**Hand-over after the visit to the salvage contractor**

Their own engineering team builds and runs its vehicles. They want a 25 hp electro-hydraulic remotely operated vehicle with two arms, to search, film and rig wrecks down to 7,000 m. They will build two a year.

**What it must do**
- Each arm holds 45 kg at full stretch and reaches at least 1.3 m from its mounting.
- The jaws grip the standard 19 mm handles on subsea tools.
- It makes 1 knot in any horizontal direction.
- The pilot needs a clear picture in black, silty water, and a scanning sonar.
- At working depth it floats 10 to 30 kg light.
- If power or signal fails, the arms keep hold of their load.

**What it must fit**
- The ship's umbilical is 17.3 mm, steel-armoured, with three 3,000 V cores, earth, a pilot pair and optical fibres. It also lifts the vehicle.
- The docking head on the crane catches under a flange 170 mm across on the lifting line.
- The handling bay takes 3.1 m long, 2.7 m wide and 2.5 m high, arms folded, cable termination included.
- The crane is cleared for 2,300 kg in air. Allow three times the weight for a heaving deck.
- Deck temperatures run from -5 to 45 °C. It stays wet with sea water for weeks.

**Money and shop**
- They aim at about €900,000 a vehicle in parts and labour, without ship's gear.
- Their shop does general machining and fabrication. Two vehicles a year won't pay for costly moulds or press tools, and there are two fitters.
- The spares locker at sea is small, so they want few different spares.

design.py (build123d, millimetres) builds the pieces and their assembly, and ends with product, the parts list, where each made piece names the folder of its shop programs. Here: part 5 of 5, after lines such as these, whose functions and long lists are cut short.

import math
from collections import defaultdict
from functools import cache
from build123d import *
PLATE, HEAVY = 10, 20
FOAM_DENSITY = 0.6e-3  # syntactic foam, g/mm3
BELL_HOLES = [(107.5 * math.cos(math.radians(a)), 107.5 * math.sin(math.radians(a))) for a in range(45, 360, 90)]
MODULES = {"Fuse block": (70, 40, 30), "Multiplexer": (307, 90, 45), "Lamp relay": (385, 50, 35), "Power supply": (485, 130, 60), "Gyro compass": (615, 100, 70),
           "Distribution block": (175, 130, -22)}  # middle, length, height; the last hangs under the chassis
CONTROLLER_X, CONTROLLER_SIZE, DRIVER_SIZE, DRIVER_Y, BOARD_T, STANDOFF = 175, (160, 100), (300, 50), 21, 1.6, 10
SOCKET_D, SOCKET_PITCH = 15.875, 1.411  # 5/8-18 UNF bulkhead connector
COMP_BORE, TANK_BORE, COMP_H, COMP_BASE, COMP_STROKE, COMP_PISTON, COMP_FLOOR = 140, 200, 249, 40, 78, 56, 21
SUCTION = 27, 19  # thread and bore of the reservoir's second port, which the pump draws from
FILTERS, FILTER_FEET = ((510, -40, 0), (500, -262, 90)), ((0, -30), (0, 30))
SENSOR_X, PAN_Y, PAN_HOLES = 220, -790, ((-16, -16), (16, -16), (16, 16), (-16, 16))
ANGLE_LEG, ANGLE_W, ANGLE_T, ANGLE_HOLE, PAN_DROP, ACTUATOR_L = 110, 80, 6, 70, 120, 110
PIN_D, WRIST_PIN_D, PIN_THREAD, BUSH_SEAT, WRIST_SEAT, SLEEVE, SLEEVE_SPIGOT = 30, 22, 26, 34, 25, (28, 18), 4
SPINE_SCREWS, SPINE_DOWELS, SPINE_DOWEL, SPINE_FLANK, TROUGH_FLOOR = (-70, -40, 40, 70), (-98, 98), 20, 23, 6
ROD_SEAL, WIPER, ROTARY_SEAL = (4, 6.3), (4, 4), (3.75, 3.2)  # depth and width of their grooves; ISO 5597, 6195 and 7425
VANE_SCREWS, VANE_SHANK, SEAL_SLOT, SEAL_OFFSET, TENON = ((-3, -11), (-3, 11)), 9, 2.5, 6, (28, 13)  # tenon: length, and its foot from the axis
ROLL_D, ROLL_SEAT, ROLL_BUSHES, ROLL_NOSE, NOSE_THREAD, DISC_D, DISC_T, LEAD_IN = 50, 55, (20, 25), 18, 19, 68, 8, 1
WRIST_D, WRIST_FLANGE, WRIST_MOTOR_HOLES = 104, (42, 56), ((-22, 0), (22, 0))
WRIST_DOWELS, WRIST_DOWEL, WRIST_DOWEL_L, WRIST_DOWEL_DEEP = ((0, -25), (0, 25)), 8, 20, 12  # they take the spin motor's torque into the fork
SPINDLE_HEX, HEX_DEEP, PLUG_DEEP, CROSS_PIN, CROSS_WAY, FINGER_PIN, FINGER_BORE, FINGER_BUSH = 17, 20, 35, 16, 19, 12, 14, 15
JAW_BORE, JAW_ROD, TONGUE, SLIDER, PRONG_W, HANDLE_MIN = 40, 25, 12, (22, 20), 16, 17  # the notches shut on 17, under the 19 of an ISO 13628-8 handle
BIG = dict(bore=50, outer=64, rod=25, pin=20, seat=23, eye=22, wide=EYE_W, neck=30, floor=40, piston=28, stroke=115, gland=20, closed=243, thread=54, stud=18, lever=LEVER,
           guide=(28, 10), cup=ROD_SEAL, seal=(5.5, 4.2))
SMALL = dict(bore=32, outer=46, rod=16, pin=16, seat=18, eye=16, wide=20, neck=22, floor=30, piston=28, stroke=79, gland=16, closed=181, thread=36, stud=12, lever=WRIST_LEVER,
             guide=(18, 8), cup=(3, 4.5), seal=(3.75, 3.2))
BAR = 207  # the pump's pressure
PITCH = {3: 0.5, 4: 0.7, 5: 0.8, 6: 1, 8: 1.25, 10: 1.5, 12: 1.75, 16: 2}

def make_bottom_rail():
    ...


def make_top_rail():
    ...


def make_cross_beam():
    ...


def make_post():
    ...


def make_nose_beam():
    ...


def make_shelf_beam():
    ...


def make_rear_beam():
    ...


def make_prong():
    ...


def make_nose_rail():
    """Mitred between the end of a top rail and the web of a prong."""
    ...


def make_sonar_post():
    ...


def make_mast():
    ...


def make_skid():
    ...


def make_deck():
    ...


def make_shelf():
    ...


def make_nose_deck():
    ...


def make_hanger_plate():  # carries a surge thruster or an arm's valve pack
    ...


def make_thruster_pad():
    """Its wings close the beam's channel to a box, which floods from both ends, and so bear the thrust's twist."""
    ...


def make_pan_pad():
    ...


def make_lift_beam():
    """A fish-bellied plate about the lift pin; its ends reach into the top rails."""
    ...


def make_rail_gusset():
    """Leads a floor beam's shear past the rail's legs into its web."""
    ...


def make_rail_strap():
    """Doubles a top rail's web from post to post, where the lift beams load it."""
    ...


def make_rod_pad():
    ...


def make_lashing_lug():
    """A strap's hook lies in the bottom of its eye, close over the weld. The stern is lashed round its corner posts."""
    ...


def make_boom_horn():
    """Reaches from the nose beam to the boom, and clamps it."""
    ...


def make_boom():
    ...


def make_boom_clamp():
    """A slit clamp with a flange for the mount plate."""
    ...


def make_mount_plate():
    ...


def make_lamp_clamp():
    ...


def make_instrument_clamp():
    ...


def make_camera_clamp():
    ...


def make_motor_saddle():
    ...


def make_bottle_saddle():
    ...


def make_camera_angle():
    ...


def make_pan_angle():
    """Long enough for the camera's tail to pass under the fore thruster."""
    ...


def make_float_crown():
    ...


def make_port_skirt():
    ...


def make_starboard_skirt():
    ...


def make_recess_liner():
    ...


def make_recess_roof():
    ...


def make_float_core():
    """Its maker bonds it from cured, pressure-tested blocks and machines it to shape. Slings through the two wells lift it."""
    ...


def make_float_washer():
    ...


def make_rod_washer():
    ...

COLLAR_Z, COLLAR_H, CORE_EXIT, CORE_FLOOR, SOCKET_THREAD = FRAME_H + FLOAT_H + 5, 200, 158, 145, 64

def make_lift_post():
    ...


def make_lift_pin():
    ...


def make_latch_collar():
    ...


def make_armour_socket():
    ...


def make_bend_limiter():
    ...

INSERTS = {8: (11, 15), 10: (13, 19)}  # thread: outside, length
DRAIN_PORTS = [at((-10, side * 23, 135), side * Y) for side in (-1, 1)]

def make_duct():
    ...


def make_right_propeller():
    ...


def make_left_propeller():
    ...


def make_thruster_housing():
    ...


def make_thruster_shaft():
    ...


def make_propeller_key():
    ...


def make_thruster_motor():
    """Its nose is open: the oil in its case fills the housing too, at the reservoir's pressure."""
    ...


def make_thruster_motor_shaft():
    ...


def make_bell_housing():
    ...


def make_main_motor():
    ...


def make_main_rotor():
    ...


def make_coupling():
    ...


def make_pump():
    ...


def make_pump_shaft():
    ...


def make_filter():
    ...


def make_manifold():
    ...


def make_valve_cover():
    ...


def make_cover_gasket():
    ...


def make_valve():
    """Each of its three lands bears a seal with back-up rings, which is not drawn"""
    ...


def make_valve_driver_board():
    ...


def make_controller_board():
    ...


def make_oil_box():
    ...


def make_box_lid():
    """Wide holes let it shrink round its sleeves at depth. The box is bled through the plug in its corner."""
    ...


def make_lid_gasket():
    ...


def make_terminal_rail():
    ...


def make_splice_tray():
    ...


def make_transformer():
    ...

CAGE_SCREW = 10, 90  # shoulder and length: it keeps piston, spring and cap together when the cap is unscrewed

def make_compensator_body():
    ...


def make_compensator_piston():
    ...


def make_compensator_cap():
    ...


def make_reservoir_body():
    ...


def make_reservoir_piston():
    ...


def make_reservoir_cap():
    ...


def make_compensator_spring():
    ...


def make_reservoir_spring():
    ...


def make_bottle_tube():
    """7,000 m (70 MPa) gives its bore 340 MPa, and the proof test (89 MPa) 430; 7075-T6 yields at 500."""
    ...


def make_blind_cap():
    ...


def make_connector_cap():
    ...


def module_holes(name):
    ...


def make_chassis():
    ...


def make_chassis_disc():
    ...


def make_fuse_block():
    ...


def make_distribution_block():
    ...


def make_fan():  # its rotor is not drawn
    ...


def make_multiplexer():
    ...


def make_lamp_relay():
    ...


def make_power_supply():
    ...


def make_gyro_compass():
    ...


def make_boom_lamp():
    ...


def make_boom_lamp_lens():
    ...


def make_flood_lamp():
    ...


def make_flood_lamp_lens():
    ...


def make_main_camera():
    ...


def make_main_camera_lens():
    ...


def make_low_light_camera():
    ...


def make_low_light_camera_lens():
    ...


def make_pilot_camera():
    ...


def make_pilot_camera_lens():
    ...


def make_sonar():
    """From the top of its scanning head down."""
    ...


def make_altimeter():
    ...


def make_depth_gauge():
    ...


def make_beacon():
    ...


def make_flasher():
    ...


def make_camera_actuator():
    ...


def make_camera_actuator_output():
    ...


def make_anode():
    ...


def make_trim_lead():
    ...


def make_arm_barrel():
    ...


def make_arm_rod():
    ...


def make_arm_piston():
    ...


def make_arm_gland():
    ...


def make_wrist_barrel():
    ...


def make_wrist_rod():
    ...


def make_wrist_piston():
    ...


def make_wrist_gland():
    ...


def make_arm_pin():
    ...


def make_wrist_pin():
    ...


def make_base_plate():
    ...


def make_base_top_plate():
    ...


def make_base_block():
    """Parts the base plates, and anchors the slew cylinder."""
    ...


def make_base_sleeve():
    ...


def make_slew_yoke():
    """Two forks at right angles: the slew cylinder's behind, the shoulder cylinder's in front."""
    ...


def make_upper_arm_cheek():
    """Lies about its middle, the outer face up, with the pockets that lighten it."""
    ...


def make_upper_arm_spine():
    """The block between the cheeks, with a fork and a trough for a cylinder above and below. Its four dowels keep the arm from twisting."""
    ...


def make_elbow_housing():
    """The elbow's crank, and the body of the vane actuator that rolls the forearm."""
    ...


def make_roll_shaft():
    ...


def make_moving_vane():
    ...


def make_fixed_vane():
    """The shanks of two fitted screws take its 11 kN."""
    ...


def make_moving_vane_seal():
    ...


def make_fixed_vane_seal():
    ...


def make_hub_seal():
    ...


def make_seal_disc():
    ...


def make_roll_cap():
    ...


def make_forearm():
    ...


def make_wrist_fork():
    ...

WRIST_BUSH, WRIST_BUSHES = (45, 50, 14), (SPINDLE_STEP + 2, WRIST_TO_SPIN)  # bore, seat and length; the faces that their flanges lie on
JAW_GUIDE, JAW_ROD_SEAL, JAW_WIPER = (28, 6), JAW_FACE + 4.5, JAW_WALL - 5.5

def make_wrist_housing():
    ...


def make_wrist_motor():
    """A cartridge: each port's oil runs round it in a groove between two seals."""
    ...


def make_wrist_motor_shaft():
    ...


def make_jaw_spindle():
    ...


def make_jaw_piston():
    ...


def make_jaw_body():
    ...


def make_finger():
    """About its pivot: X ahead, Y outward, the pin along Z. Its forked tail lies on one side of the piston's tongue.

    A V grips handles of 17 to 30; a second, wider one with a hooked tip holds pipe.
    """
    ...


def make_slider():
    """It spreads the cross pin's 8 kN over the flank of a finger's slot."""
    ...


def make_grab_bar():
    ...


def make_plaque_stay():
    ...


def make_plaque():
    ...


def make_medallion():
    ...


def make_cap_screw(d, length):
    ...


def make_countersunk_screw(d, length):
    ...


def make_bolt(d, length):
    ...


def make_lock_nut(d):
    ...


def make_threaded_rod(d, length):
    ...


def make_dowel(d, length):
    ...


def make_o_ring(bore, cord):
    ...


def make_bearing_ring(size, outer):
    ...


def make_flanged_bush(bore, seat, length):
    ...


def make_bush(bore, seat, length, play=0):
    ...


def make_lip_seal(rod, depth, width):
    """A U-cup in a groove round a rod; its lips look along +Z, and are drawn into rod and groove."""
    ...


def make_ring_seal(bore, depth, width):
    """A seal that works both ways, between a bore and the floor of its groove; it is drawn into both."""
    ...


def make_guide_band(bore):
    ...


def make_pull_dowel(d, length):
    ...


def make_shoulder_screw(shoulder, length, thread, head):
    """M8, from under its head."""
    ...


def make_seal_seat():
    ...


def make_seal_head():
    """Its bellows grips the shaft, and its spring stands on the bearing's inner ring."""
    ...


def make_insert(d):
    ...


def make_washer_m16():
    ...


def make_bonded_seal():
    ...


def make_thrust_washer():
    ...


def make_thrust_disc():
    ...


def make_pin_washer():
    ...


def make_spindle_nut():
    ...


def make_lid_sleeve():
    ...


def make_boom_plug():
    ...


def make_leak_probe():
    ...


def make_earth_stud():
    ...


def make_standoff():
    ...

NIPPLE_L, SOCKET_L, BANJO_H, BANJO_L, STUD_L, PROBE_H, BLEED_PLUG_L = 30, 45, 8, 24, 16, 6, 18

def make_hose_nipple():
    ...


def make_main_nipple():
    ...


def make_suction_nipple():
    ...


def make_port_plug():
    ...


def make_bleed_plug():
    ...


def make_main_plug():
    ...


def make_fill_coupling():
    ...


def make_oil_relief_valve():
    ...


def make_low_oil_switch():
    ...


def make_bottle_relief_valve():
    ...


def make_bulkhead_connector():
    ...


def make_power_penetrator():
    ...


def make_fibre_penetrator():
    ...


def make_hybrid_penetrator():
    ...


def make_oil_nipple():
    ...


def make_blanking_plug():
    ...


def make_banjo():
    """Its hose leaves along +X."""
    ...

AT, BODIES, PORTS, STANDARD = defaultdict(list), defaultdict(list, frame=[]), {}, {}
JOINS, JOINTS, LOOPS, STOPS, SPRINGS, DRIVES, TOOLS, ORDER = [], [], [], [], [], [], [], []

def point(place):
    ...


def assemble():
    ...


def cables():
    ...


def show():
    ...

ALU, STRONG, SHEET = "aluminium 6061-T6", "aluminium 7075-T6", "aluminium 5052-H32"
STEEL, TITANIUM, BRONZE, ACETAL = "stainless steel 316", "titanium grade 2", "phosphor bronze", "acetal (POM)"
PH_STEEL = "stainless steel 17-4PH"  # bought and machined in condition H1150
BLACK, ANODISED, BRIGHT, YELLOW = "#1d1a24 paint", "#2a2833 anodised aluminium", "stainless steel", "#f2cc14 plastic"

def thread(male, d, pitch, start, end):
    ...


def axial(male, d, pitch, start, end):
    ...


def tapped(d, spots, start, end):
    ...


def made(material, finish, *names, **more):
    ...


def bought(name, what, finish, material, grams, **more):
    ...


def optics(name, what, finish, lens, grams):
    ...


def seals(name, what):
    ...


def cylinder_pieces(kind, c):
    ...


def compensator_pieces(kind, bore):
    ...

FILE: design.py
def pieces():
    motor, pump = "oil-filled subsea motor 18.6 kW, 3000 V, 4 poles, 1750 rpm, shaft 38 x 80", "subsea piston pump 28 cm3 with pressure compensator, 207 bar, and relief valve, SAE B"
    piston_motor, orbital = "hydraulic piston motor 16 cm3, 207 bar, with two drain ports", "hydraulic gerotor motor cartridge 63 cm3, 207 bar"
    plaque = "memorial plaque with two stays"
    actuator = "oil-filled rotary actuator 24 V 20 W, 30 N m, worm gear 100:1, with potentiometer and pin stops"
    return (
        made(ALU, BLACK, "Bottom rail", "Top rail", "Cross beam", "Shelf beam", "Rear beam", "Nose beam", "Post", "Prong", "Nose rail", "Sonar post", "Deck", "Shelf", "Nose deck",
             "Hanger plate", "Thruster pad", "Pan pad", "Lift beam", "Rail gusset", "Rail strap", "Rod pad", "Lashing lug", "Mast")
        | made("HDPE", "black plastic", "Skid")
        | made(ALU, "#e4e6ea anodised aluminium", "Boom")
        | made(ALU, ANODISED, "Boom horn", "Boom clamp", "Mount plate", "Lamp clamp", "Instrument clamp", "Camera clamp", "Motor saddle", "Bottle saddle",
               "Thruster housing", "Bell housing", "Manifold", "Valve cover", "Oil box",
               "Base plate", "Base top plate", "Base block", "Base sleeve", "Slew yoke", "Upper arm cheek", "Upper arm spine", "Elbow housing", "Seal disc", "Roll cap", "Forearm",
               "Wrist fork", "Wrist housing", "Chassis disc")
        | made(SHEET, ANODISED, "Camera angle", "Pan angle") | made(SHEET, "aluminium", "Chassis")
        | made("ASA", YELLOW, "Float crown", "Port skirt", "Starboard skirt", "Recess liner", "Recess roof")
        | bought("Float core", "syntactic foam buoyancy module, 600 kg/m3, 7000 m, bonded from cured blocks and machined to drawing", YELLOW, "resin", round(make_float_core().volume * FOAM_DENSITY))
        | made(STEEL, BRIGHT, "Float washer", "Rod washer", "Lift post", "Lift pin", "Thruster shaft", "Fixed vane")
        | made(STEEL, BRIGHT, "Arm pin", "Wrist pin", "Roll shaft", "Moving vane", "Jaw spindle", "Jaw body") | made(PH_STEEL, BRIGHT, "Jaw piston", "Finger") | made(BRONZE, "bronze", "Slider")
        | made(STEEL, BRIGHT, "Latch collar", threads=axial(False, SOCKET_THREAD, 2, COLLAR_H, COLLAR_H - 24))
        | made(STEEL, BRIGHT, "Armour socket", threads=axial(True, SOCKET_THREAD, 2, -4, -22))
        | made("PA12", "black plastic", "Duct")
        | made("aluminium A356", "#7d8088 paint", "Right propeller", "Left propeller")  # heat-treated to T6
        | made(STRONG, ANODISED, "Bottle tube", "Blind cap", "Connector cap")
        | made("rubber NBR", "black rubber", "Cover gasket", "Lid gasket", "Fixed vane seal", "Moving vane seal", "Hub seal") | made("acrylic", "clear", "Box lid")
        | made("FR4", "green", "Valve driver board", "Controller board")
        | cylinder_pieces("Arm", BIG) | cylinder_pieces("Wrist", SMALL)
        | compensator_pieces("Compensator", COMP_BORE) | compensator_pieces("Reservoir", TANK_BORE)
        | bought("Plaque", plaque, "#3a2c3a paint", STEEL, 21000, prop=True) | bought("Plaque stay", plaque, BLACK, STEEL, 700, prop=True)
        | bought("Grab bar", "grab bar 20 x 100", BLACK, STEEL, 250, prop=True)
        | bought("Medallion", plaque, "#d8c9a0 brass", "phosphor bronze", 1100, prop=True)
        | bought("Main motor", motor, ANODISED, ALU, 85000, threads=tapped(12, BELL_HOLES, 0, -25)) | bought("Main rotor", motor, "steel", "steel C45", 35000)
        | bought("Pump", pump, BLACK, "cast iron", 19000) | bought("Pump shaft", pump, BRIGHT, STEEL, 750)
        | bought("Coupling", "flexible jaw coupling, bores 38 with a 10 keyway and 22.22 with a 6.35 keyway, 325 N m", BRIGHT, STEEL, 2000)
        | bought("Thruster motor", piston_motor, BLACK, "cast iron", 4500, threads=[thread(False, 12, 1.5, point(port), point(port * Pos(0, 0, -12))) for port in DRAIN_PORTS])
        | bought("Thruster motor shaft", piston_motor, "steel", "steel C45", 110)
        | bought("Wrist motor", orbital, BRIGHT, STEEL, 1100, threads=tapped(8, WRIST_MOTOR_HOLES, WRIST_FLANGE[1], WRIST_FLANGE[1] + 14))
        | bought("Wrist motor shaft", orbital, BRIGHT, PH_STEEL, 100)
        | bought("Camera actuator", actuator, ANODISED, ALU, 1500, threads=tapped(6, PAN_HOLES, 0, 14))
        | bought("Camera actuator output", actuator, BRIGHT, STEEL, 400, threads=tapped(6, PAN_HOLES, ACTUATOR_L, ACTUATOR_L - 12.5))
        | bought("Seal seat", "ceramic seat in a rubber cup for a 25 mechanical seal, 40 x 10", "black rubber", "rubber NBR", 25)
        | bought("Seal head", "carbon head with rubber bellows and spring for a 25 mechanical seal, 39 x 20", "black rubber", "rubber NBR", 45)
        | bought("Propeller key", "key DIN 6885 A 6 x 6 x 36", BRIGHT, STEEL, 10)
        | bought("Servo valve", "cartridge servo valve 4/3, 24 V 0.5 A, 25 L/min, M20x1.5, lands 17, 16 and 15", BRIGHT, STEEL, 400, threads=axial(True, 20, 1.5, 0, -8))
        | bought("Solenoid valve", "cartridge solenoid valve 4/3, proportional, with pilot-operated checks and reliefs, 24 V 0.5 A, 4 L/min, M20x1.5, lands 17, 16 and 15", BRIGHT, STEEL, 400, threads=axial(True, 20, 1.5, 0, -8))
        | bought("Pressure filter", "pressure filter 10 um, 250 bar, with three outlets", "#4a4856 paint", STEEL, 7000, threads=tapped(8, FILTER_FEET, 0, 18))
        | bought("Return filter", "return filter 25 um, with three inlets", "#4a4856 paint", STEEL, 6000, threads=tapped(8, FILTER_FEET, 0, 18))
        | bought("Transformer", "transformer 3000 V to 120 V, 2 kVA", "steel", "steel DC01", 17000)
        | bought("Terminal rail", "terminal rail, 10 ways, 3.6 kV, with two oil-flooded 1 A fuses for the transformer", "grey plastic", "PA6", 600)
        | bought("Signal rail", "double-deck terminal rail, 24 ways, 250 V", "grey plastic", "PA6", 500)
        | bought("Splice tray", "fibre splice tray for 6 fibres, self-adhesive", "grey plastic", "PA6", 60)
        | {name: entry for module, what, grams in (("Fuse block", "fuse block 250 V: 16 A for the lamp relay, 4 A for each of six lamps, 8 A for the power supply", 150),
                                                    ("Distribution block", "distribution block 24 V with 12 fused ways, a 0 V bar and a two-wire RS-485 bus bar", 250),
                                                    ("Multiplexer", "fibre-optic multiplexer, 8 video, 8 serial and 8 switch channels, 24 V 15 W", 600),
                                                    ("Lamp relay", "solid-state relay, 2 channels, 120 V 15 A, 24 V input", 200),
                                                    ("Power supply", "power supply 120 V to 24 V 25 A", 1200), ("Gyro compass", "gyro compass 24 V 8 W", 900))
           for name, entry in bought(module, what, *(("grey plastic", "PA6") if "block" in module else ("aluminium", ALU)), grams,
                                     threads=tapped(6, module_holes(module), 0, math.copysign(12, MODULES[module][2]))).items()}
        | bought("Fan", "fan 60 x 60 x 25, 24 V 3 W", "black plastic", "PA6", 70)
        | optics("Boom lamp", "deep-sea halogen lamp 120 V 250 W, 7000 m", "#17172b paint", "#8098c4 glass", 1600)
        | optics("Flood lamp", "deep-sea flood lamp 120 V 250 W, 7000 m", "#3c4250 paint", "#efe6cf glass", 2800)
        | optics("Main camera", "deep-sea colour zoom camera 24 V 20 W, 7000 m", "#e8eaf0 paint", "#2c3a78 glass", 12000)
        | optics("Low light camera", "deep-sea monochrome camera 24 V 8 W, 7000 m", "#1b2038 paint", "#39406a glass", 2400)
        | optics("Pilot camera", "deep-sea colour camera 24 V 10 W, 7000 m", BLACK, "#2c3a78 glass", 3200)
        | bought("Sonar", "scanning sonar 675 kHz, 24 V 25 W, 7000 m", "#191726 paint", ALU, 6500)
        | bought("Altimeter", "echo altimeter 24 V 3 W, 7000 m", BLACK, TITANIUM, 1200) | bought("Depth gauge", "quartz depth gauge 24 V 1 W, 1000 bar", "titanium", TITANIUM, 1000)
        | bought("Beacon", "self-powered acoustic transponder, 7000 m", BLACK, ALU, 1900) | bought("Flasher", "self-powered xenon flasher, 7000 m", BLACK, ALU, 1600)
        | bought("Bend limiter", "polyurethane bend limiter for a 17.3 mm umbilical", "black rubber", "TPU", 700)
        | bought("Anode", "zinc anode 70 x 25", "zinc", "zinc", 550) | bought("Trim lead", "lead trim weight 18 kg", "#3a3a42 paint", "lead", 18000)
        | {name: entry for bush, what, grams in (("Flanged bush 30", "flanged composite bush 30 x 34 x 20", 40), ("Flanged bush 22", "flanged composite bush 22 x 25 x 20", 22),
                                                  ("Flanged bush 45", "flanged composite bush 45 x 50 x 16", 55), ("Roll bush 50x20", "composite bush 50 x 55 x 20", 65),
                                                  ("Roll bush 50x25", "composite bush 50 x 55 x 25", 80), ("Guide bush 25x6", "composite bush 25 x 28 x 6", 6),
                                                  ("Bush 12x15", "composite bush 12 x 14 x 15", 5), ("Thrust washer", "composite thrust washer 18 x 28 x 1.5", 4))
           for name, entry in bought(bush, what, "bronze", BRONZE, grams).items()}
        | seals("Piston seal 40", "polyurethane piston seal 40 x 29 x 4.2, 400 bar")
        | seals("Rotary seal 45", "polyurethane swivel seal 45 x 37.5 x 3.2, 350 bar") | seals("Rotary seal 50", "polyurethane swivel seal 50 x 57.5 x 3.2, 350 bar")
        | {name: entry for d, length in ((20, 100), (20, 140), (16, 100), (16, 65))
           for name, entry in bought(f"Pull dowel {d}x{length}", f"pull dowel ISO 8733 {d} h8 x {length} with an M8 thread, cold-drawn", BRIGHT, STEEL, round(d * d * length * 0.006)).items()}
        | bought("Cage screw", "shoulder screw ISO 7379 10 x 90, M8", BRIGHT, STEEL, 70, threads=axial(True, 8, 1.25, -CAGE_SCREW[1], -CAGE_SCREW[1] - 13))
        | bought("Fitted screw", "fitted socket screw M8 x 21, shank 9 h7, A4-80", BRIGHT, STEEL, 16, threads=axial(True, 8, 1.25, -14.5, -21))
        | bought("Sealing plug", "taper plug DIN 906 M8x1", BRIGHT, STEEL, 2, threads=axial(True, 8, 1, 0, -8))
        | bought("Thrust disc", "heavy washer DIN 7349 M10", BRIGHT, STEEL, 12)
        | {name: entry for d, (outside, length) in INSERTS.items()
           for name, entry in bought(f"Insert M{d}", f"knurled heat-set insert M{d}, {outside} x {length}", BRIGHT, STEEL, d - 2, threads=axial(False, d, PITCH[d], 0, -length)).items()}
        | bought("Lid sleeve", "flanged compression limiter for M6, 9 x 20", BRIGHT, STEEL, 5)
        | bought("Boom plug", "ribbed end plug for tube 50 x 4, with a drain hole", "black plastic", "HDPE", 20)
        | bought("Leak probe", "two-pin leak probe, self-adhesive", "black plastic", "PA6", 2)
        | bought("Earth stud", "earth stud M8 with ring lug and lock washer", "brass", "brass C360", 15, threads=axial(True, 8, 1.25, 0, -9))
        | bought("Pin washer", "large washer ISO 7093 M12", BRIGHT, STEEL, 22)
        | bought("Spindle nut", "self-locking stainless bearing nut KM8, M40x1.5", BRIGHT, STEEL, 85, threads=axial(False, 40, 1.5, 1, 10))
        | bought("Standoff", "hexagon standoff M3 x 10, male and female", "brass", "brass C360", 2, threads=axial(True, 3, 0.5, 0, -5) + axial(False, 3, 0.5, STANDOFF, STANDOFF - 7))
        # Hose ends and plugs seal by their own rings on flat faces, and with thread sealant in round walls; neither is drawn
        | bought("Hose nipple", "hose end, 37 degree flare to M12x1.5", BRIGHT, STEEL, 40, threads=axial(True, 12, 1.5, 0, -9))
        | bought("Main nipple", "hose end, 37 degree flare to M18x1.5", BRIGHT, STEEL, 80, threads=axial(True, 18, 1.5, 0, -11))
        | bought("Suction nipple", "hose end 3/4 inch to M27x2", BRIGHT, STEEL, 130, threads=axial(True, SUCTION[0], 2, 0, -13))
        | bought("Port plug", "screw plug M12x1.5", BRIGHT, STEEL, 25, threads=axial(True, 12, 1.5, 0, -9))
        | bought("Bleed plug", "screw plug M12x1.5 x 18 with O-ring", BRIGHT, STEEL, 30, threads=axial(True, 12, 1.5, 0, -BLEED_PLUG_L))
        | bought("Main plug", "screw plug M18x1.5", BRIGHT, STEEL, 45, threads=axial(True, 18, 1.5, 0, -11))
        | {name: entry for piece, what in (("Fill coupling", "self-sealing quick coupling with its cap, M18x1.5"), ("Oil relief valve", "relief valve 1 bar over the sea, M18x1.5"),
                                           ("Low oil switch", "subsea pressure switch 24 V, opens at 0.33 bar over the sea, M18x1.5"))
           for name, entry in bought(piece, what, BRIGHT, STEEL, 110, threads=axial(True, 18, 1.5, 0, -11)).items()}
        | bought("Banjo", "banjo hose end M10x1", BRIGHT, STEEL, 35, threads=axial(True, 10, 1, 0, -5.5))
        | {name: entry for socket, what, finish, grams in (("Bulkhead connector", "keyed subsea bulkhead connector 5/8-18 with its plug, 600 V, 1000 bar", "black rubber", 120),
                                                            ("Power penetrator", "subsea power penetrator 5/8-18 with its plug, 3.3 kV, 1000 bar", "black rubber", 130),
                                                            ("Hybrid penetrator", "subsea penetrator 5/8-18 for three 3.3 kV cores, earth, a pilot pair and three fibres, 1000 bar", "black rubber", 150),
                                                            ("Bottle relief valve", "housing relief valve 5/8-18, opens outward at 0.7 bar, holds 1000 bar", BRIGHT, 70),
                                                            ("Fibre penetrator", "optical bulkhead connector 5/8-18 with its plug, 1000 bar", BRIGHT, 120),
                                                            ("Oil nipple", "hose barb 5/8-18 with O-ring and clip", BRIGHT, 60), ("Blanking plug", "blanking plug 5/8-18 with O-ring", BRIGHT, 40))
           for name, entry in bought(socket, what, finish, STEEL, grams, threads=axial(True, SOCKET_D, SOCKET_PITCH, 0, -11)).items()}
        | bought("Bonded seal", "bonded seal washer 9.3 x 14 x 1", BRIGHT, STEEL, 0.5)
        | STANDARD)


if __name__ == "__main__":
    steps = assemble()

    def copies(name, shape):
        return [place * shape for place in AT[name]]

    assembly = Compound(children=[
        *copies("Bottom rail", make_bottom_rail()),  # Bottom rail
        *copies("Rail gusset", make_rail_gusset()),  # Rail gusset
        *copies("Cross beam", make_cross_beam()),  # Cross beam
        *copies("Deck", make_deck()),  # Deck
        *copies("Post", make_post()),  # Post
        *copies("Shelf beam", make_shelf_beam()),  # Shelf beam
        *copies("Shelf", make_shelf()),  # Shelf
        *copies("Top rail", make_top_rail()),  # Top rail
        *copies("Lift beam", make_lift_beam()),  # Lift beam
        *copies("Rail strap", make_rail_strap()),  # Rail strap
        *copies("Rear beam", make_rear_beam()),  # Rear beam
        *copies("Thruster pad", make_thruster_pad()),  # Thruster pad
        *copies("Hanger plate", make_hanger_plate()),  # Hanger plate
        *copies("Rod pad", make_rod_pad()),  # Rod pad
        *copies("Lashing lug", make_lashing_lug()),  # Lashing lug
        *copies("Mast", make_mast()),  # Mast
        *copies("Prong", make_prong()),  # Prong
        *copies("Nose rail", make_nose_rail()),  # Nose rail
        *copies("Nose beam", make_nose_beam()),  # Nose beam
        *copies("Nose deck", make_nose_deck()),  # Nose deck
        *copies("Pan pad", make_pan_pad()),  # Pan pad
        *copies("Sonar post", make_sonar_post()),  # Sonar post
        *copies("Skid", make_skid()),  # Skid
        *copies("Lock nut M10", make_lock_nut(10)),  # Lock nut M10
        *copies("Countersunk screw M10x45", make_countersunk_screw(10, 45)),  # Countersunk screw M10x45
        *copies("Manifold", make_manifold()),  # Manifold
        *copies("Leak probe", make_leak_probe()),  # Leak probe
        *copies("Port plug", make_port_plug()),  # Port plug
        *copies("Servo valve", make_valve()),  # Servo valve
        *copies("Standoff", make_standoff()),  # Standoff
        *copies("Valve driver board", make_valve_driver_board()),  # Valve driver board
        *copies("Cap screw M3x6", make_cap_screw(3, 6)),  # Cap screw M3x6
        *copies("Cover gasket", make_cover_gasket()),  # Cover gasket
        *copies("Valve cover", make_valve_cover()),  # Valve cover
        *copies("Cap screw M6x20", make_cap_screw(6, 20)),  # Cap screw M6x20
        *copies("Bulkhead connector", make_bulkhead_connector()),  # Bulkhead connector
        *copies("Oil nipple", make_oil_nipple()),  # Oil nipple
        *copies("Hose nipple", make_hose_nipple()),  # Hose nipple
        *copies("Main nipple", make_main_nipple()),  # Main nipple
        *copies("Main plug", make_main_plug()),  # Main plug
        *copies("Cap screw M10x25", make_cap_screw(10, 25)),  # Cap screw M10x25
        *copies("Compensator body", make_compensator_body()),  # Compensator body
        *copies("Compensator piston", make_compensator_piston()),  # Compensator piston
        *copies("O-ring 131x5", make_o_ring(131, 5)),  # O-ring 131x5
        *copies("Guide band 140", make_guide_band(COMP_BORE)),  # Guide band 140
        *copies("Compensator spring", make_compensator_spring()),  # Compensator spring
        *copies("Compensator cap", make_compensator_cap()),  # Compensator cap
        *copies("Cage screw", make_shoulder_screw(*CAGE_SCREW, 13, 16)),  # Cage screw
        *copies("Cap screw M8x25", make_cap_screw(8, 25)),  # Cap screw M8x25
        *copies("Low oil switch", make_low_oil_switch()),  # Low oil switch
        *copies("Fill coupling", make_fill_coupling()),  # Fill coupling
        *copies("Oil relief valve", make_oil_relief_valve()),  # Oil relief valve
        *copies("Oil box", make_oil_box()),  # Oil box
        *copies("Splice tray", make_splice_tray()),  # Splice tray
        *copies("Terminal rail", make_terminal_rail()),  # Terminal rail
        *copies("Cap screw M8x16", make_cap_screw(8, 16)),  # Cap screw M8x16
        *copies("Earth stud", make_earth_stud()),  # Earth stud
        *copies("Fibre penetrator", make_fibre_penetrator()),  # Fibre penetrator
        *copies("Power penetrator", make_power_penetrator()),  # Power penetrator
        *copies("Hybrid penetrator", make_hybrid_penetrator()),  # Hybrid penetrator
        *copies("Blanking plug", make_blanking_plug()),  # Blanking plug
        *copies("Lid gasket", make_lid_gasket()),  # Lid gasket
        *copies("Box lid", make_box_lid()),  # Box lid
        *copies("Lid sleeve", make_lid_sleeve()),  # Lid sleeve
        *copies("Bleed plug", make_bleed_plug()),  # Bleed plug
        *copies("Cap screw M6x35", make_cap_screw(6, 35)),  # Cap screw M6x35
        *copies("Cap screw M8x20", make_cap_screw(8, 20)),  # Cap screw M8x20
        *copies("Transformer", make_transformer()),  # Transformer
        *copies("Reservoir body", make_reservoir_body()),  # Reservoir body
        *copies("Reservoir piston", make_reservoir_piston()),  # Reservoir piston
        *copies("O-ring 191x5", make_o_ring(191, 5)),  # O-ring 191x5
        *copies("Guide band 200", make_guide_band(TANK_BORE)),  # Guide band 200
        *copies("Reservoir spring", make_reservoir_spring()),  # Reservoir spring
        *copies("Reservoir cap", make_reservoir_cap()),  # Reservoir cap
        *copies("Suction nipple", make_suction_nipple()),  # Suction nipple
        *copies("Return filter", make_filter()),  # Return filter
        *copies("Pressure filter", make_filter()),  # Pressure filter
        *copies("Altimeter", make_altimeter()),  # Altimeter
        *copies("Lamp clamp", make_lamp_clamp()),  # Lamp clamp
        *copies("Cap screw M6x30", make_cap_screw(6, 30)),  # Cap screw M6x30
        *copies("Depth gauge", make_depth_gauge()),  # Depth gauge
        *copies("Lift post", make_lift_post()),  # Lift post
        *copies("Lift pin", make_lift_pin()),  # Lift pin
        *copies("Rod washer", make_rod_washer()),  # Rod washer
        *copies("Bolt M16x30", make_bolt(16, 30)),  # Bolt M16x30
        *copies("Bolt M16x150", make_bolt(16, 150)),  # Bolt M16x150
        *copies("Lock nut M16", make_lock_nut(16)),  # Lock nut M16
        *copies("Main motor", make_main_motor()),  # Main motor
        *copies("Main rotor", make_main_rotor()),  # Main rotor
        *copies("Motor saddle", make_motor_saddle()),  # Motor saddle
        *copies("Coupling", make_coupling()),  # Coupling
        *copies("O-ring 180x2", make_o_ring(180, 2)),  # O-ring 180x2
        *copies("Bell housing", make_bell_housing()),  # Bell housing
        *copies("O-ring 102x2", make_o_ring(102, 2)),  # O-ring 102x2
        *copies("Bolt M12x40", make_bolt(12, 40)),  # Bolt M12x40
        *copies("Pump", make_pump()),  # Pump
        *copies("Pump shaft", make_pump_shaft()),  # Pump shaft
        *copies("Bolt M12x30", make_bolt(12, 30)),  # Bolt M12x30
        *copies("Cap screw M10x30", make_cap_screw(10, 30)),  # Cap screw M10x30
        *copies("Connector cap", make_connector_cap()),  # Connector cap
        *copies("O-ring 194x5", make_o_ring(194, 5)),  # O-ring 194x5
        *copies("Chassis", make_chassis()),  # Chassis
        *copies("Cap screw M6x12", make_cap_screw(6, 12)),  # Cap screw M6x12
        *copies("Chassis disc", make_chassis_disc()),  # Chassis disc
        *copies("Cap screw M6x16", make_cap_screw(6, 16)),  # Cap screw M6x16
        *copies("Fan", make_fan()),  # Fan
        *copies("Cap screw M4x35", make_cap_screw(4, 35)),  # Cap screw M4x35
        *copies("Fuse block", make_fuse_block()),  # Fuse block
        *copies("Multiplexer", make_multiplexer()),  # Multiplexer
        *copies("Lamp relay", make_lamp_relay()),  # Lamp relay
        *copies("Power supply", make_power_supply()),  # Power supply
        *copies("Gyro compass", make_gyro_compass()),  # Gyro compass
        *copies("Distribution block", make_distribution_block()),  # Distribution block
        *copies("Controller board", make_controller_board()),  # Controller board
        *copies("Bottle tube", make_bottle_tube()),  # Bottle tube
        *copies("Bottle saddle", make_bottle_saddle()),  # Bottle saddle
        *copies("Blind cap", make_blind_cap()),  # Blind cap
        *copies("Bottle relief valve", make_bottle_relief_valve()),  # Bottle relief valve
        *copies("Anode", make_anode()),  # Anode
        *copies("Cap screw M8x60", make_cap_screw(8, 60)),  # Cap screw M8x60
        *copies("Cap screw M8x45", make_cap_screw(8, 45)),  # Cap screw M8x45
        *copies("Trim lead", make_trim_lead()),  # Trim lead
        *copies("Bolt M10x60", make_bolt(10, 60)),  # Bolt M10x60
        *copies("Signal rail", make_terminal_rail()),  # Signal rail
        *copies("Flood lamp", make_flood_lamp()),  # Flood lamp
        *copies("Flood lamp lens", make_flood_lamp_lens()),  # Flood lamp lens
        *copies("Instrument clamp", make_instrument_clamp()),  # Instrument clamp
        *copies("Solenoid valve", make_valve()),  # Solenoid valve
        *copies("Thruster shaft", make_thruster_shaft()),  # Thruster shaft
        *copies("Bearing 6205 inner ring", make_bearing_ring("6205", outer=False)),  # Bearing 6205 inner ring
        *copies("Bearing 6205 outer ring", make_bearing_ring("6205", outer=True)),  # Bearing 6205 outer ring
        *copies("Seal head", make_seal_head()),  # Seal head
        *copies("Duct", make_duct()),  # Duct
        *copies("Insert M8", make_insert(8)),  # Insert M8
        *copies("Insert M10", make_insert(10)),  # Insert M10
        *copies("Thruster housing", make_thruster_housing()),  # Thruster housing
        *copies("Seal seat", make_seal_seat()),  # Seal seat
        *copies("Thruster motor", make_thruster_motor()),  # Thruster motor
        *copies("Thruster motor shaft", make_thruster_motor_shaft()),  # Thruster motor shaft
        *copies("O-ring 49x2", make_o_ring(49, 2)),  # O-ring 49x2
        *copies("Cap screw M8x80", make_cap_screw(8, 80)),  # Cap screw M8x80
        *copies("Propeller key", make_propeller_key()),  # Propeller key
        *copies("Right propeller", make_right_propeller()),  # Right propeller
        *copies("Washer M16", make_washer_m16()),  # Washer M16
        *copies("Left propeller", make_left_propeller()),  # Left propeller
        *copies("Base plate", make_base_plate()),  # Base plate
        *copies("Base block", make_base_block()),  # Base block
        *copies("Arm gland", make_arm_gland()),  # Arm gland
        *copies("Guide bush 25x10", make_bush(BIG["rod"], *BIG["guide"], 0.06)),  # Guide bush 25x10
        *copies("Rod seal 25", make_lip_seal(25, *ROD_SEAL)),  # Rod seal 25
        *copies("Wiper 25", make_lip_seal(25, *WIPER)),  # Wiper 25
        *copies("O-ring 47.5x1.5", make_o_ring(47.5, 1.5)),  # O-ring 47.5x1.5
        *copies("Arm rod", make_arm_rod()),  # Arm rod
        *copies("Bush 20x28", make_bush(BIG["pin"], BIG["seat"], BIG["wide"], 0.03)),  # Bush 20x28
        *copies("Arm piston", make_arm_piston()),  # Arm piston
        *copies("Piston seal 50", make_ring_seal(39, *BIG["seal"])),  # Piston seal 50
        *copies("Arm barrel", make_arm_barrel()),  # Arm barrel
        *copies("Banjo", make_banjo()),  # Banjo
        *copies("Base sleeve", make_base_sleeve()),  # Base sleeve
        *copies("Slew yoke", make_slew_yoke()),  # Slew yoke
        *copies("Flanged bush 30", make_flanged_bush(PIN_D, BUSH_SEAT, 18)),  # Flanged bush 30
        *copies("Pull dowel 20x100", make_pull_dowel(20, 100)),  # Pull dowel 20x100
        *copies("Set screw M6x12", make_threaded_rod(6, 12)),  # Set screw M6x12
        *copies("Base top plate", make_base_top_plate()),  # Base top plate
        *copies("Pull dowel 20x140", make_pull_dowel(20, 140)),  # Pull dowel 20x140
        *copies("Arm pin", make_arm_pin()),  # Arm pin
        *copies("Pin washer", make_pin_washer()),  # Pin washer
        *copies("Bolt M12x25", make_bolt(12, 25)),  # Bolt M12x25
        *copies("Cap screw M8x35", make_cap_screw(8, 35)),  # Cap screw M8x35
        *copies("Upper arm spine", make_upper_arm_spine()),  # Upper arm spine
        *copies("Dowel 20x40", make_dowel(SPINE_DOWEL, 2 * HEAVY)),  # Dowel 20x40
        *copies("Upper arm cheek", make_upper_arm_cheek()),  # Upper arm cheek
        *copies("Cap screw M6x25", make_cap_screw(6, 25)),  # Cap screw M6x25
        *copies("Elbow housing", make_elbow_housing()),  # Elbow housing
        *copies("Thrust washer", make_thrust_washer()),  # Thrust washer
        *copies("Roll bush 50x20", make_bush(ROLL_D, ROLL_SEAT, ROLL_BUSHES[0])),  # Roll bush 50x20
        *copies("Seal disc", make_seal_disc()),  # Seal disc
        *copies("Rotary seal 50", make_ring_seal(ROLL_D, *ROTARY_SEAL)),  # Rotary seal 50
        *copies("O-ring 65x2", make_o_ring(65, 2)),  # O-ring 65x2
        *copies("Hub seal", make_hub_seal()),  # Hub seal
        *copies("Fixed vane", make_fixed_vane()),  # Fixed vane
        *copies("Fixed vane seal", make_fixed_vane_seal()),  # Fixed vane seal
        *copies("Bonded seal", make_bonded_seal()),  # Bonded seal
        *copies("Fitted screw", make_shoulder_screw(VANE_SHANK, 14.5, 6.5, 13)),  # Fitted screw
        *copies("Roll shaft", make_roll_shaft()),  # Roll shaft
        *copies("Moving vane", make_moving_vane()),  # Moving vane
        *copies("Moving vane seal", make_moving_vane_seal()),  # Moving vane seal
        *copies("Roll cap", make_roll_cap()),  # Roll cap
        *copies("Roll bush 50x25", make_bush(ROLL_D, ROLL_SEAT, ROLL_BUSHES[1])),  # Roll bush 50x25
        *copies("O-ring 77x2", make_o_ring(77, 2)),  # O-ring 77x2
        *copies("Cap screw M10x35", make_cap_screw(10, 35)),  # Cap screw M10x35
        *copies("Thrust disc", make_thrust_disc()),  # Thrust disc
        *copies("Cap screw M10x20", make_cap_screw(10, 20)),  # Cap screw M10x20
        *copies("Forearm", make_forearm()),  # Forearm
        *copies("Cap screw M10x80", make_cap_screw(10, 80)),  # Cap screw M10x80
        *copies("Wrist fork", make_wrist_fork()),  # Wrist fork
        *copies("Flanged bush 22", make_flanged_bush(WRIST_PIN_D, WRIST_SEAT, 18)),  # Flanged bush 22
        *copies("Dowel 8x20", make_dowel(WRIST_DOWEL, WRIST_DOWEL_L)),  # Dowel 8x20
        *copies("Wrist motor", make_wrist_motor()),  # Wrist motor
        *copies("Wrist motor shaft", make_wrist_motor_shaft()),  # Wrist motor shaft
        *copies("O-ring 72x2", make_o_ring(72, 2)),  # O-ring 72x2
        *copies("Jaw spindle", make_jaw_spindle()),  # Jaw spindle
        *copies("Sealing plug", make_threaded_rod(8, 8)),  # Sealing plug
        *copies("Rotary seal 45", make_ring_seal(37.5, *ROTARY_SEAL)),  # Rotary seal 45
        *copies("Wrist housing", make_wrist_housing()),  # Wrist housing
        *copies("Flanged bush 45", make_flanged_bush(*WRIST_BUSH)),  # Flanged bush 45
        *copies("Spindle nut", make_spindle_nut()),  # Spindle nut
        *copies("Jaw piston", make_jaw_piston()),  # Jaw piston
        *copies("Piston seal 40", make_ring_seal(29, *BIG["seal"])),  # Piston seal 40
        *copies("Jaw body", make_jaw_body()),  # Jaw body
        *copies("Guide bush 25x6", make_bush(JAW_ROD, *JAW_GUIDE, 0.06)),  # Guide bush 25x6
        *copies("O-ring 58x2", make_o_ring(58, 2)),  # O-ring 58x2
        *copies("Cap screw M8x30", make_cap_screw(8, 30)),  # Cap screw M8x30
        *copies("Slider", make_slider()),  # Slider
        *copies("Dowel 16x40", make_dowel(16, 40)),  # Dowel 16x40
        *copies("Finger", make_finger()),  # Finger
        *copies("Bush 12x15", make_bush(FINGER_PIN, FINGER_BORE, FINGER_BUSH, 0.06)),  # Bush 12x15
        *copies("Dowel 12x60", make_dowel(12, 60)),  # Dowel 12x60
        *copies("Wrist gland", make_wrist_gland()),  # Wrist gland
        *copies("Guide bush 16x8", make_bush(SMALL["rod"], *SMALL["guide"], 0.06)),  # Guide bush 16x8
        *copies("Rod seal 16", make_lip_seal(16, *SMALL["cup"])),  # Rod seal 16
        *copies("Wiper 16", make_lip_seal(16, *WIPER)),  # Wiper 16
        *copies("O-ring 29.5x1.5", make_o_ring(29.5, 1.5)),  # O-ring 29.5x1.5
        *copies("Wrist rod", make_wrist_rod()),  # Wrist rod
        *copies("Bush 16x20", make_bush(SMALL["pin"], SMALL["seat"], SMALL["wide"], 0.03)),  # Bush 16x20
        *copies("Wrist piston", make_wrist_piston()),  # Wrist piston
        *copies("Piston seal 32", make_ring_seal(24.5, *SMALL["seal"])),  # Piston seal 32
        *copies("Wrist barrel", make_wrist_barrel()),  # Wrist barrel
        *copies("Pull dowel 16x65", make_pull_dowel(16, 65)),  # Pull dowel 16x65
        *copies("Set screw M6x8", make_threaded_rod(6, 8)),  # Set screw M6x8
        *copies("Pull dowel 16x100", make_pull_dowel(16, 100)),  # Pull dowel 16x100
        *copies("Wrist pin", make_wrist_pin()),  # Wrist pin
        *copies("Bolt M16x180", make_bolt(16, 180)),  # Bolt M16x180
        *copies("Camera actuator", make_camera_actuator()),  # Camera actuator
        *copies("Camera actuator output", make_camera_actuator_output()),  # Camera actuator output
        *copies("Pan angle", make_pan_angle()),  # Pan angle
        *copies("Camera angle", make_camera_angle()),  # Camera angle
        *copies("Pilot camera", make_pilot_camera()),  # Pilot camera
        *copies("Pilot camera lens", make_pilot_camera_lens()),  # Pilot camera lens
        *copies("Float core", make_float_core()),  # Float core
        *copies("Float crown", make_float_crown()),  # Float crown
        *copies("Port skirt", make_port_skirt()),  # Port skirt
        *copies("Starboard skirt", make_starboard_skirt()),  # Starboard skirt
        *copies("Recess liner", make_recess_liner()),  # Recess liner
        *copies("Recess roof", make_recess_roof()),  # Recess roof
        *copies("Tie rod M16x600", make_threaded_rod(16, 600)),  # Tie rod M16x600
        *copies("Tie rod M16x800", make_threaded_rod(16, 800)),  # Tie rod M16x800
        *copies("Tie rod M16x660", make_threaded_rod(16, 660)),  # Tie rod M16x660
        *copies("Float washer", make_float_washer()),  # Float washer
        *copies("Beacon", make_beacon()),  # Beacon
        *copies("Flasher", make_flasher()),  # Flasher
        *copies("Sonar", make_sonar()),  # Sonar
        *copies("Boom", make_boom()),  # Boom
        *copies("Boom clamp", make_boom_clamp()),  # Boom clamp
        *copies("Main camera", make_main_camera()),  # Main camera
        *copies("Main camera lens", make_main_camera_lens()),  # Main camera lens
        *copies("Camera clamp", make_camera_clamp()),  # Camera clamp
        *copies("Mount plate", make_mount_plate()),  # Mount plate
        *copies("Low light camera", make_low_light_camera()),  # Low light camera
        *copies("Low light camera lens", make_low_light_camera_lens()),  # Low light camera lens
        *copies("Boom horn", make_boom_horn()),  # Boom horn
        *copies("Boom lamp", make_boom_lamp()),  # Boom lamp
        *copies("Boom lamp lens", make_boom_lamp_lens()),  # Boom lamp lens
        *copies("Boom plug", make_boom_plug()),  # Boom plug
        *copies("Latch collar", make_latch_collar()),  # Latch collar
        *copies("Armour socket", make_armour_socket()),  # Armour socket
        *copies("Set screw M8x16", make_threaded_rod(8, 16)),  # Set screw M8x16
        *copies("Bend limiter", make_bend_limiter()),  # Bend limiter
        *copies("Plaque stay", make_plaque_stay()),  # Plaque stay
        *copies("Plaque", make_plaque()),  # Plaque
        *copies("Medallion", make_medallion()),  # Medallion
        *copies("Grab bar", make_grab_bar()),  # Grab bar
    ])

    product = {
        "name": "Magellan 725 deep-sea remotely operated vehicle (ROV)",
        "yearly": 2,
        "pieces": pieces(),
        "bodies": dict(BODIES),
        "joins": JOINS,  # threads without a lock nut, the pistons' too, are set with thread locker
        "joints": JOINTS,
        "loops": LOOPS,
        "stops": STOPS,
        "springs": SPRINGS,
        "drives": DRIVES,
        "tools": TOOLS,
        "cables": cables(),
        "order": ORDER + steps,
        "show": show(),
        "tolerances": {"together": [["Elbow housing", "Fixed vane"], ["Upper arm spine", "Upper arm cheek"]]},
        "balances": True,
        "stands": False,  # it hangs on its umbilical; on deck it stands on its skids
        "spec": {"grams": 2_000_000, "depth_m": 7000, "volts": 3000, "watts": 22000, "ip": 68, "use": "outdoor, wet", "celsius": [-5, 45],
                 "loads": [{"in": copy, "bar": BAR} for copy in ("Manifold-1", "Arm barrel-1", "Wrist barrel-1", "Elbow housing-1", "Roll cap-1", "Jaw spindle-1", "Jaw spindle-2")]},
    }
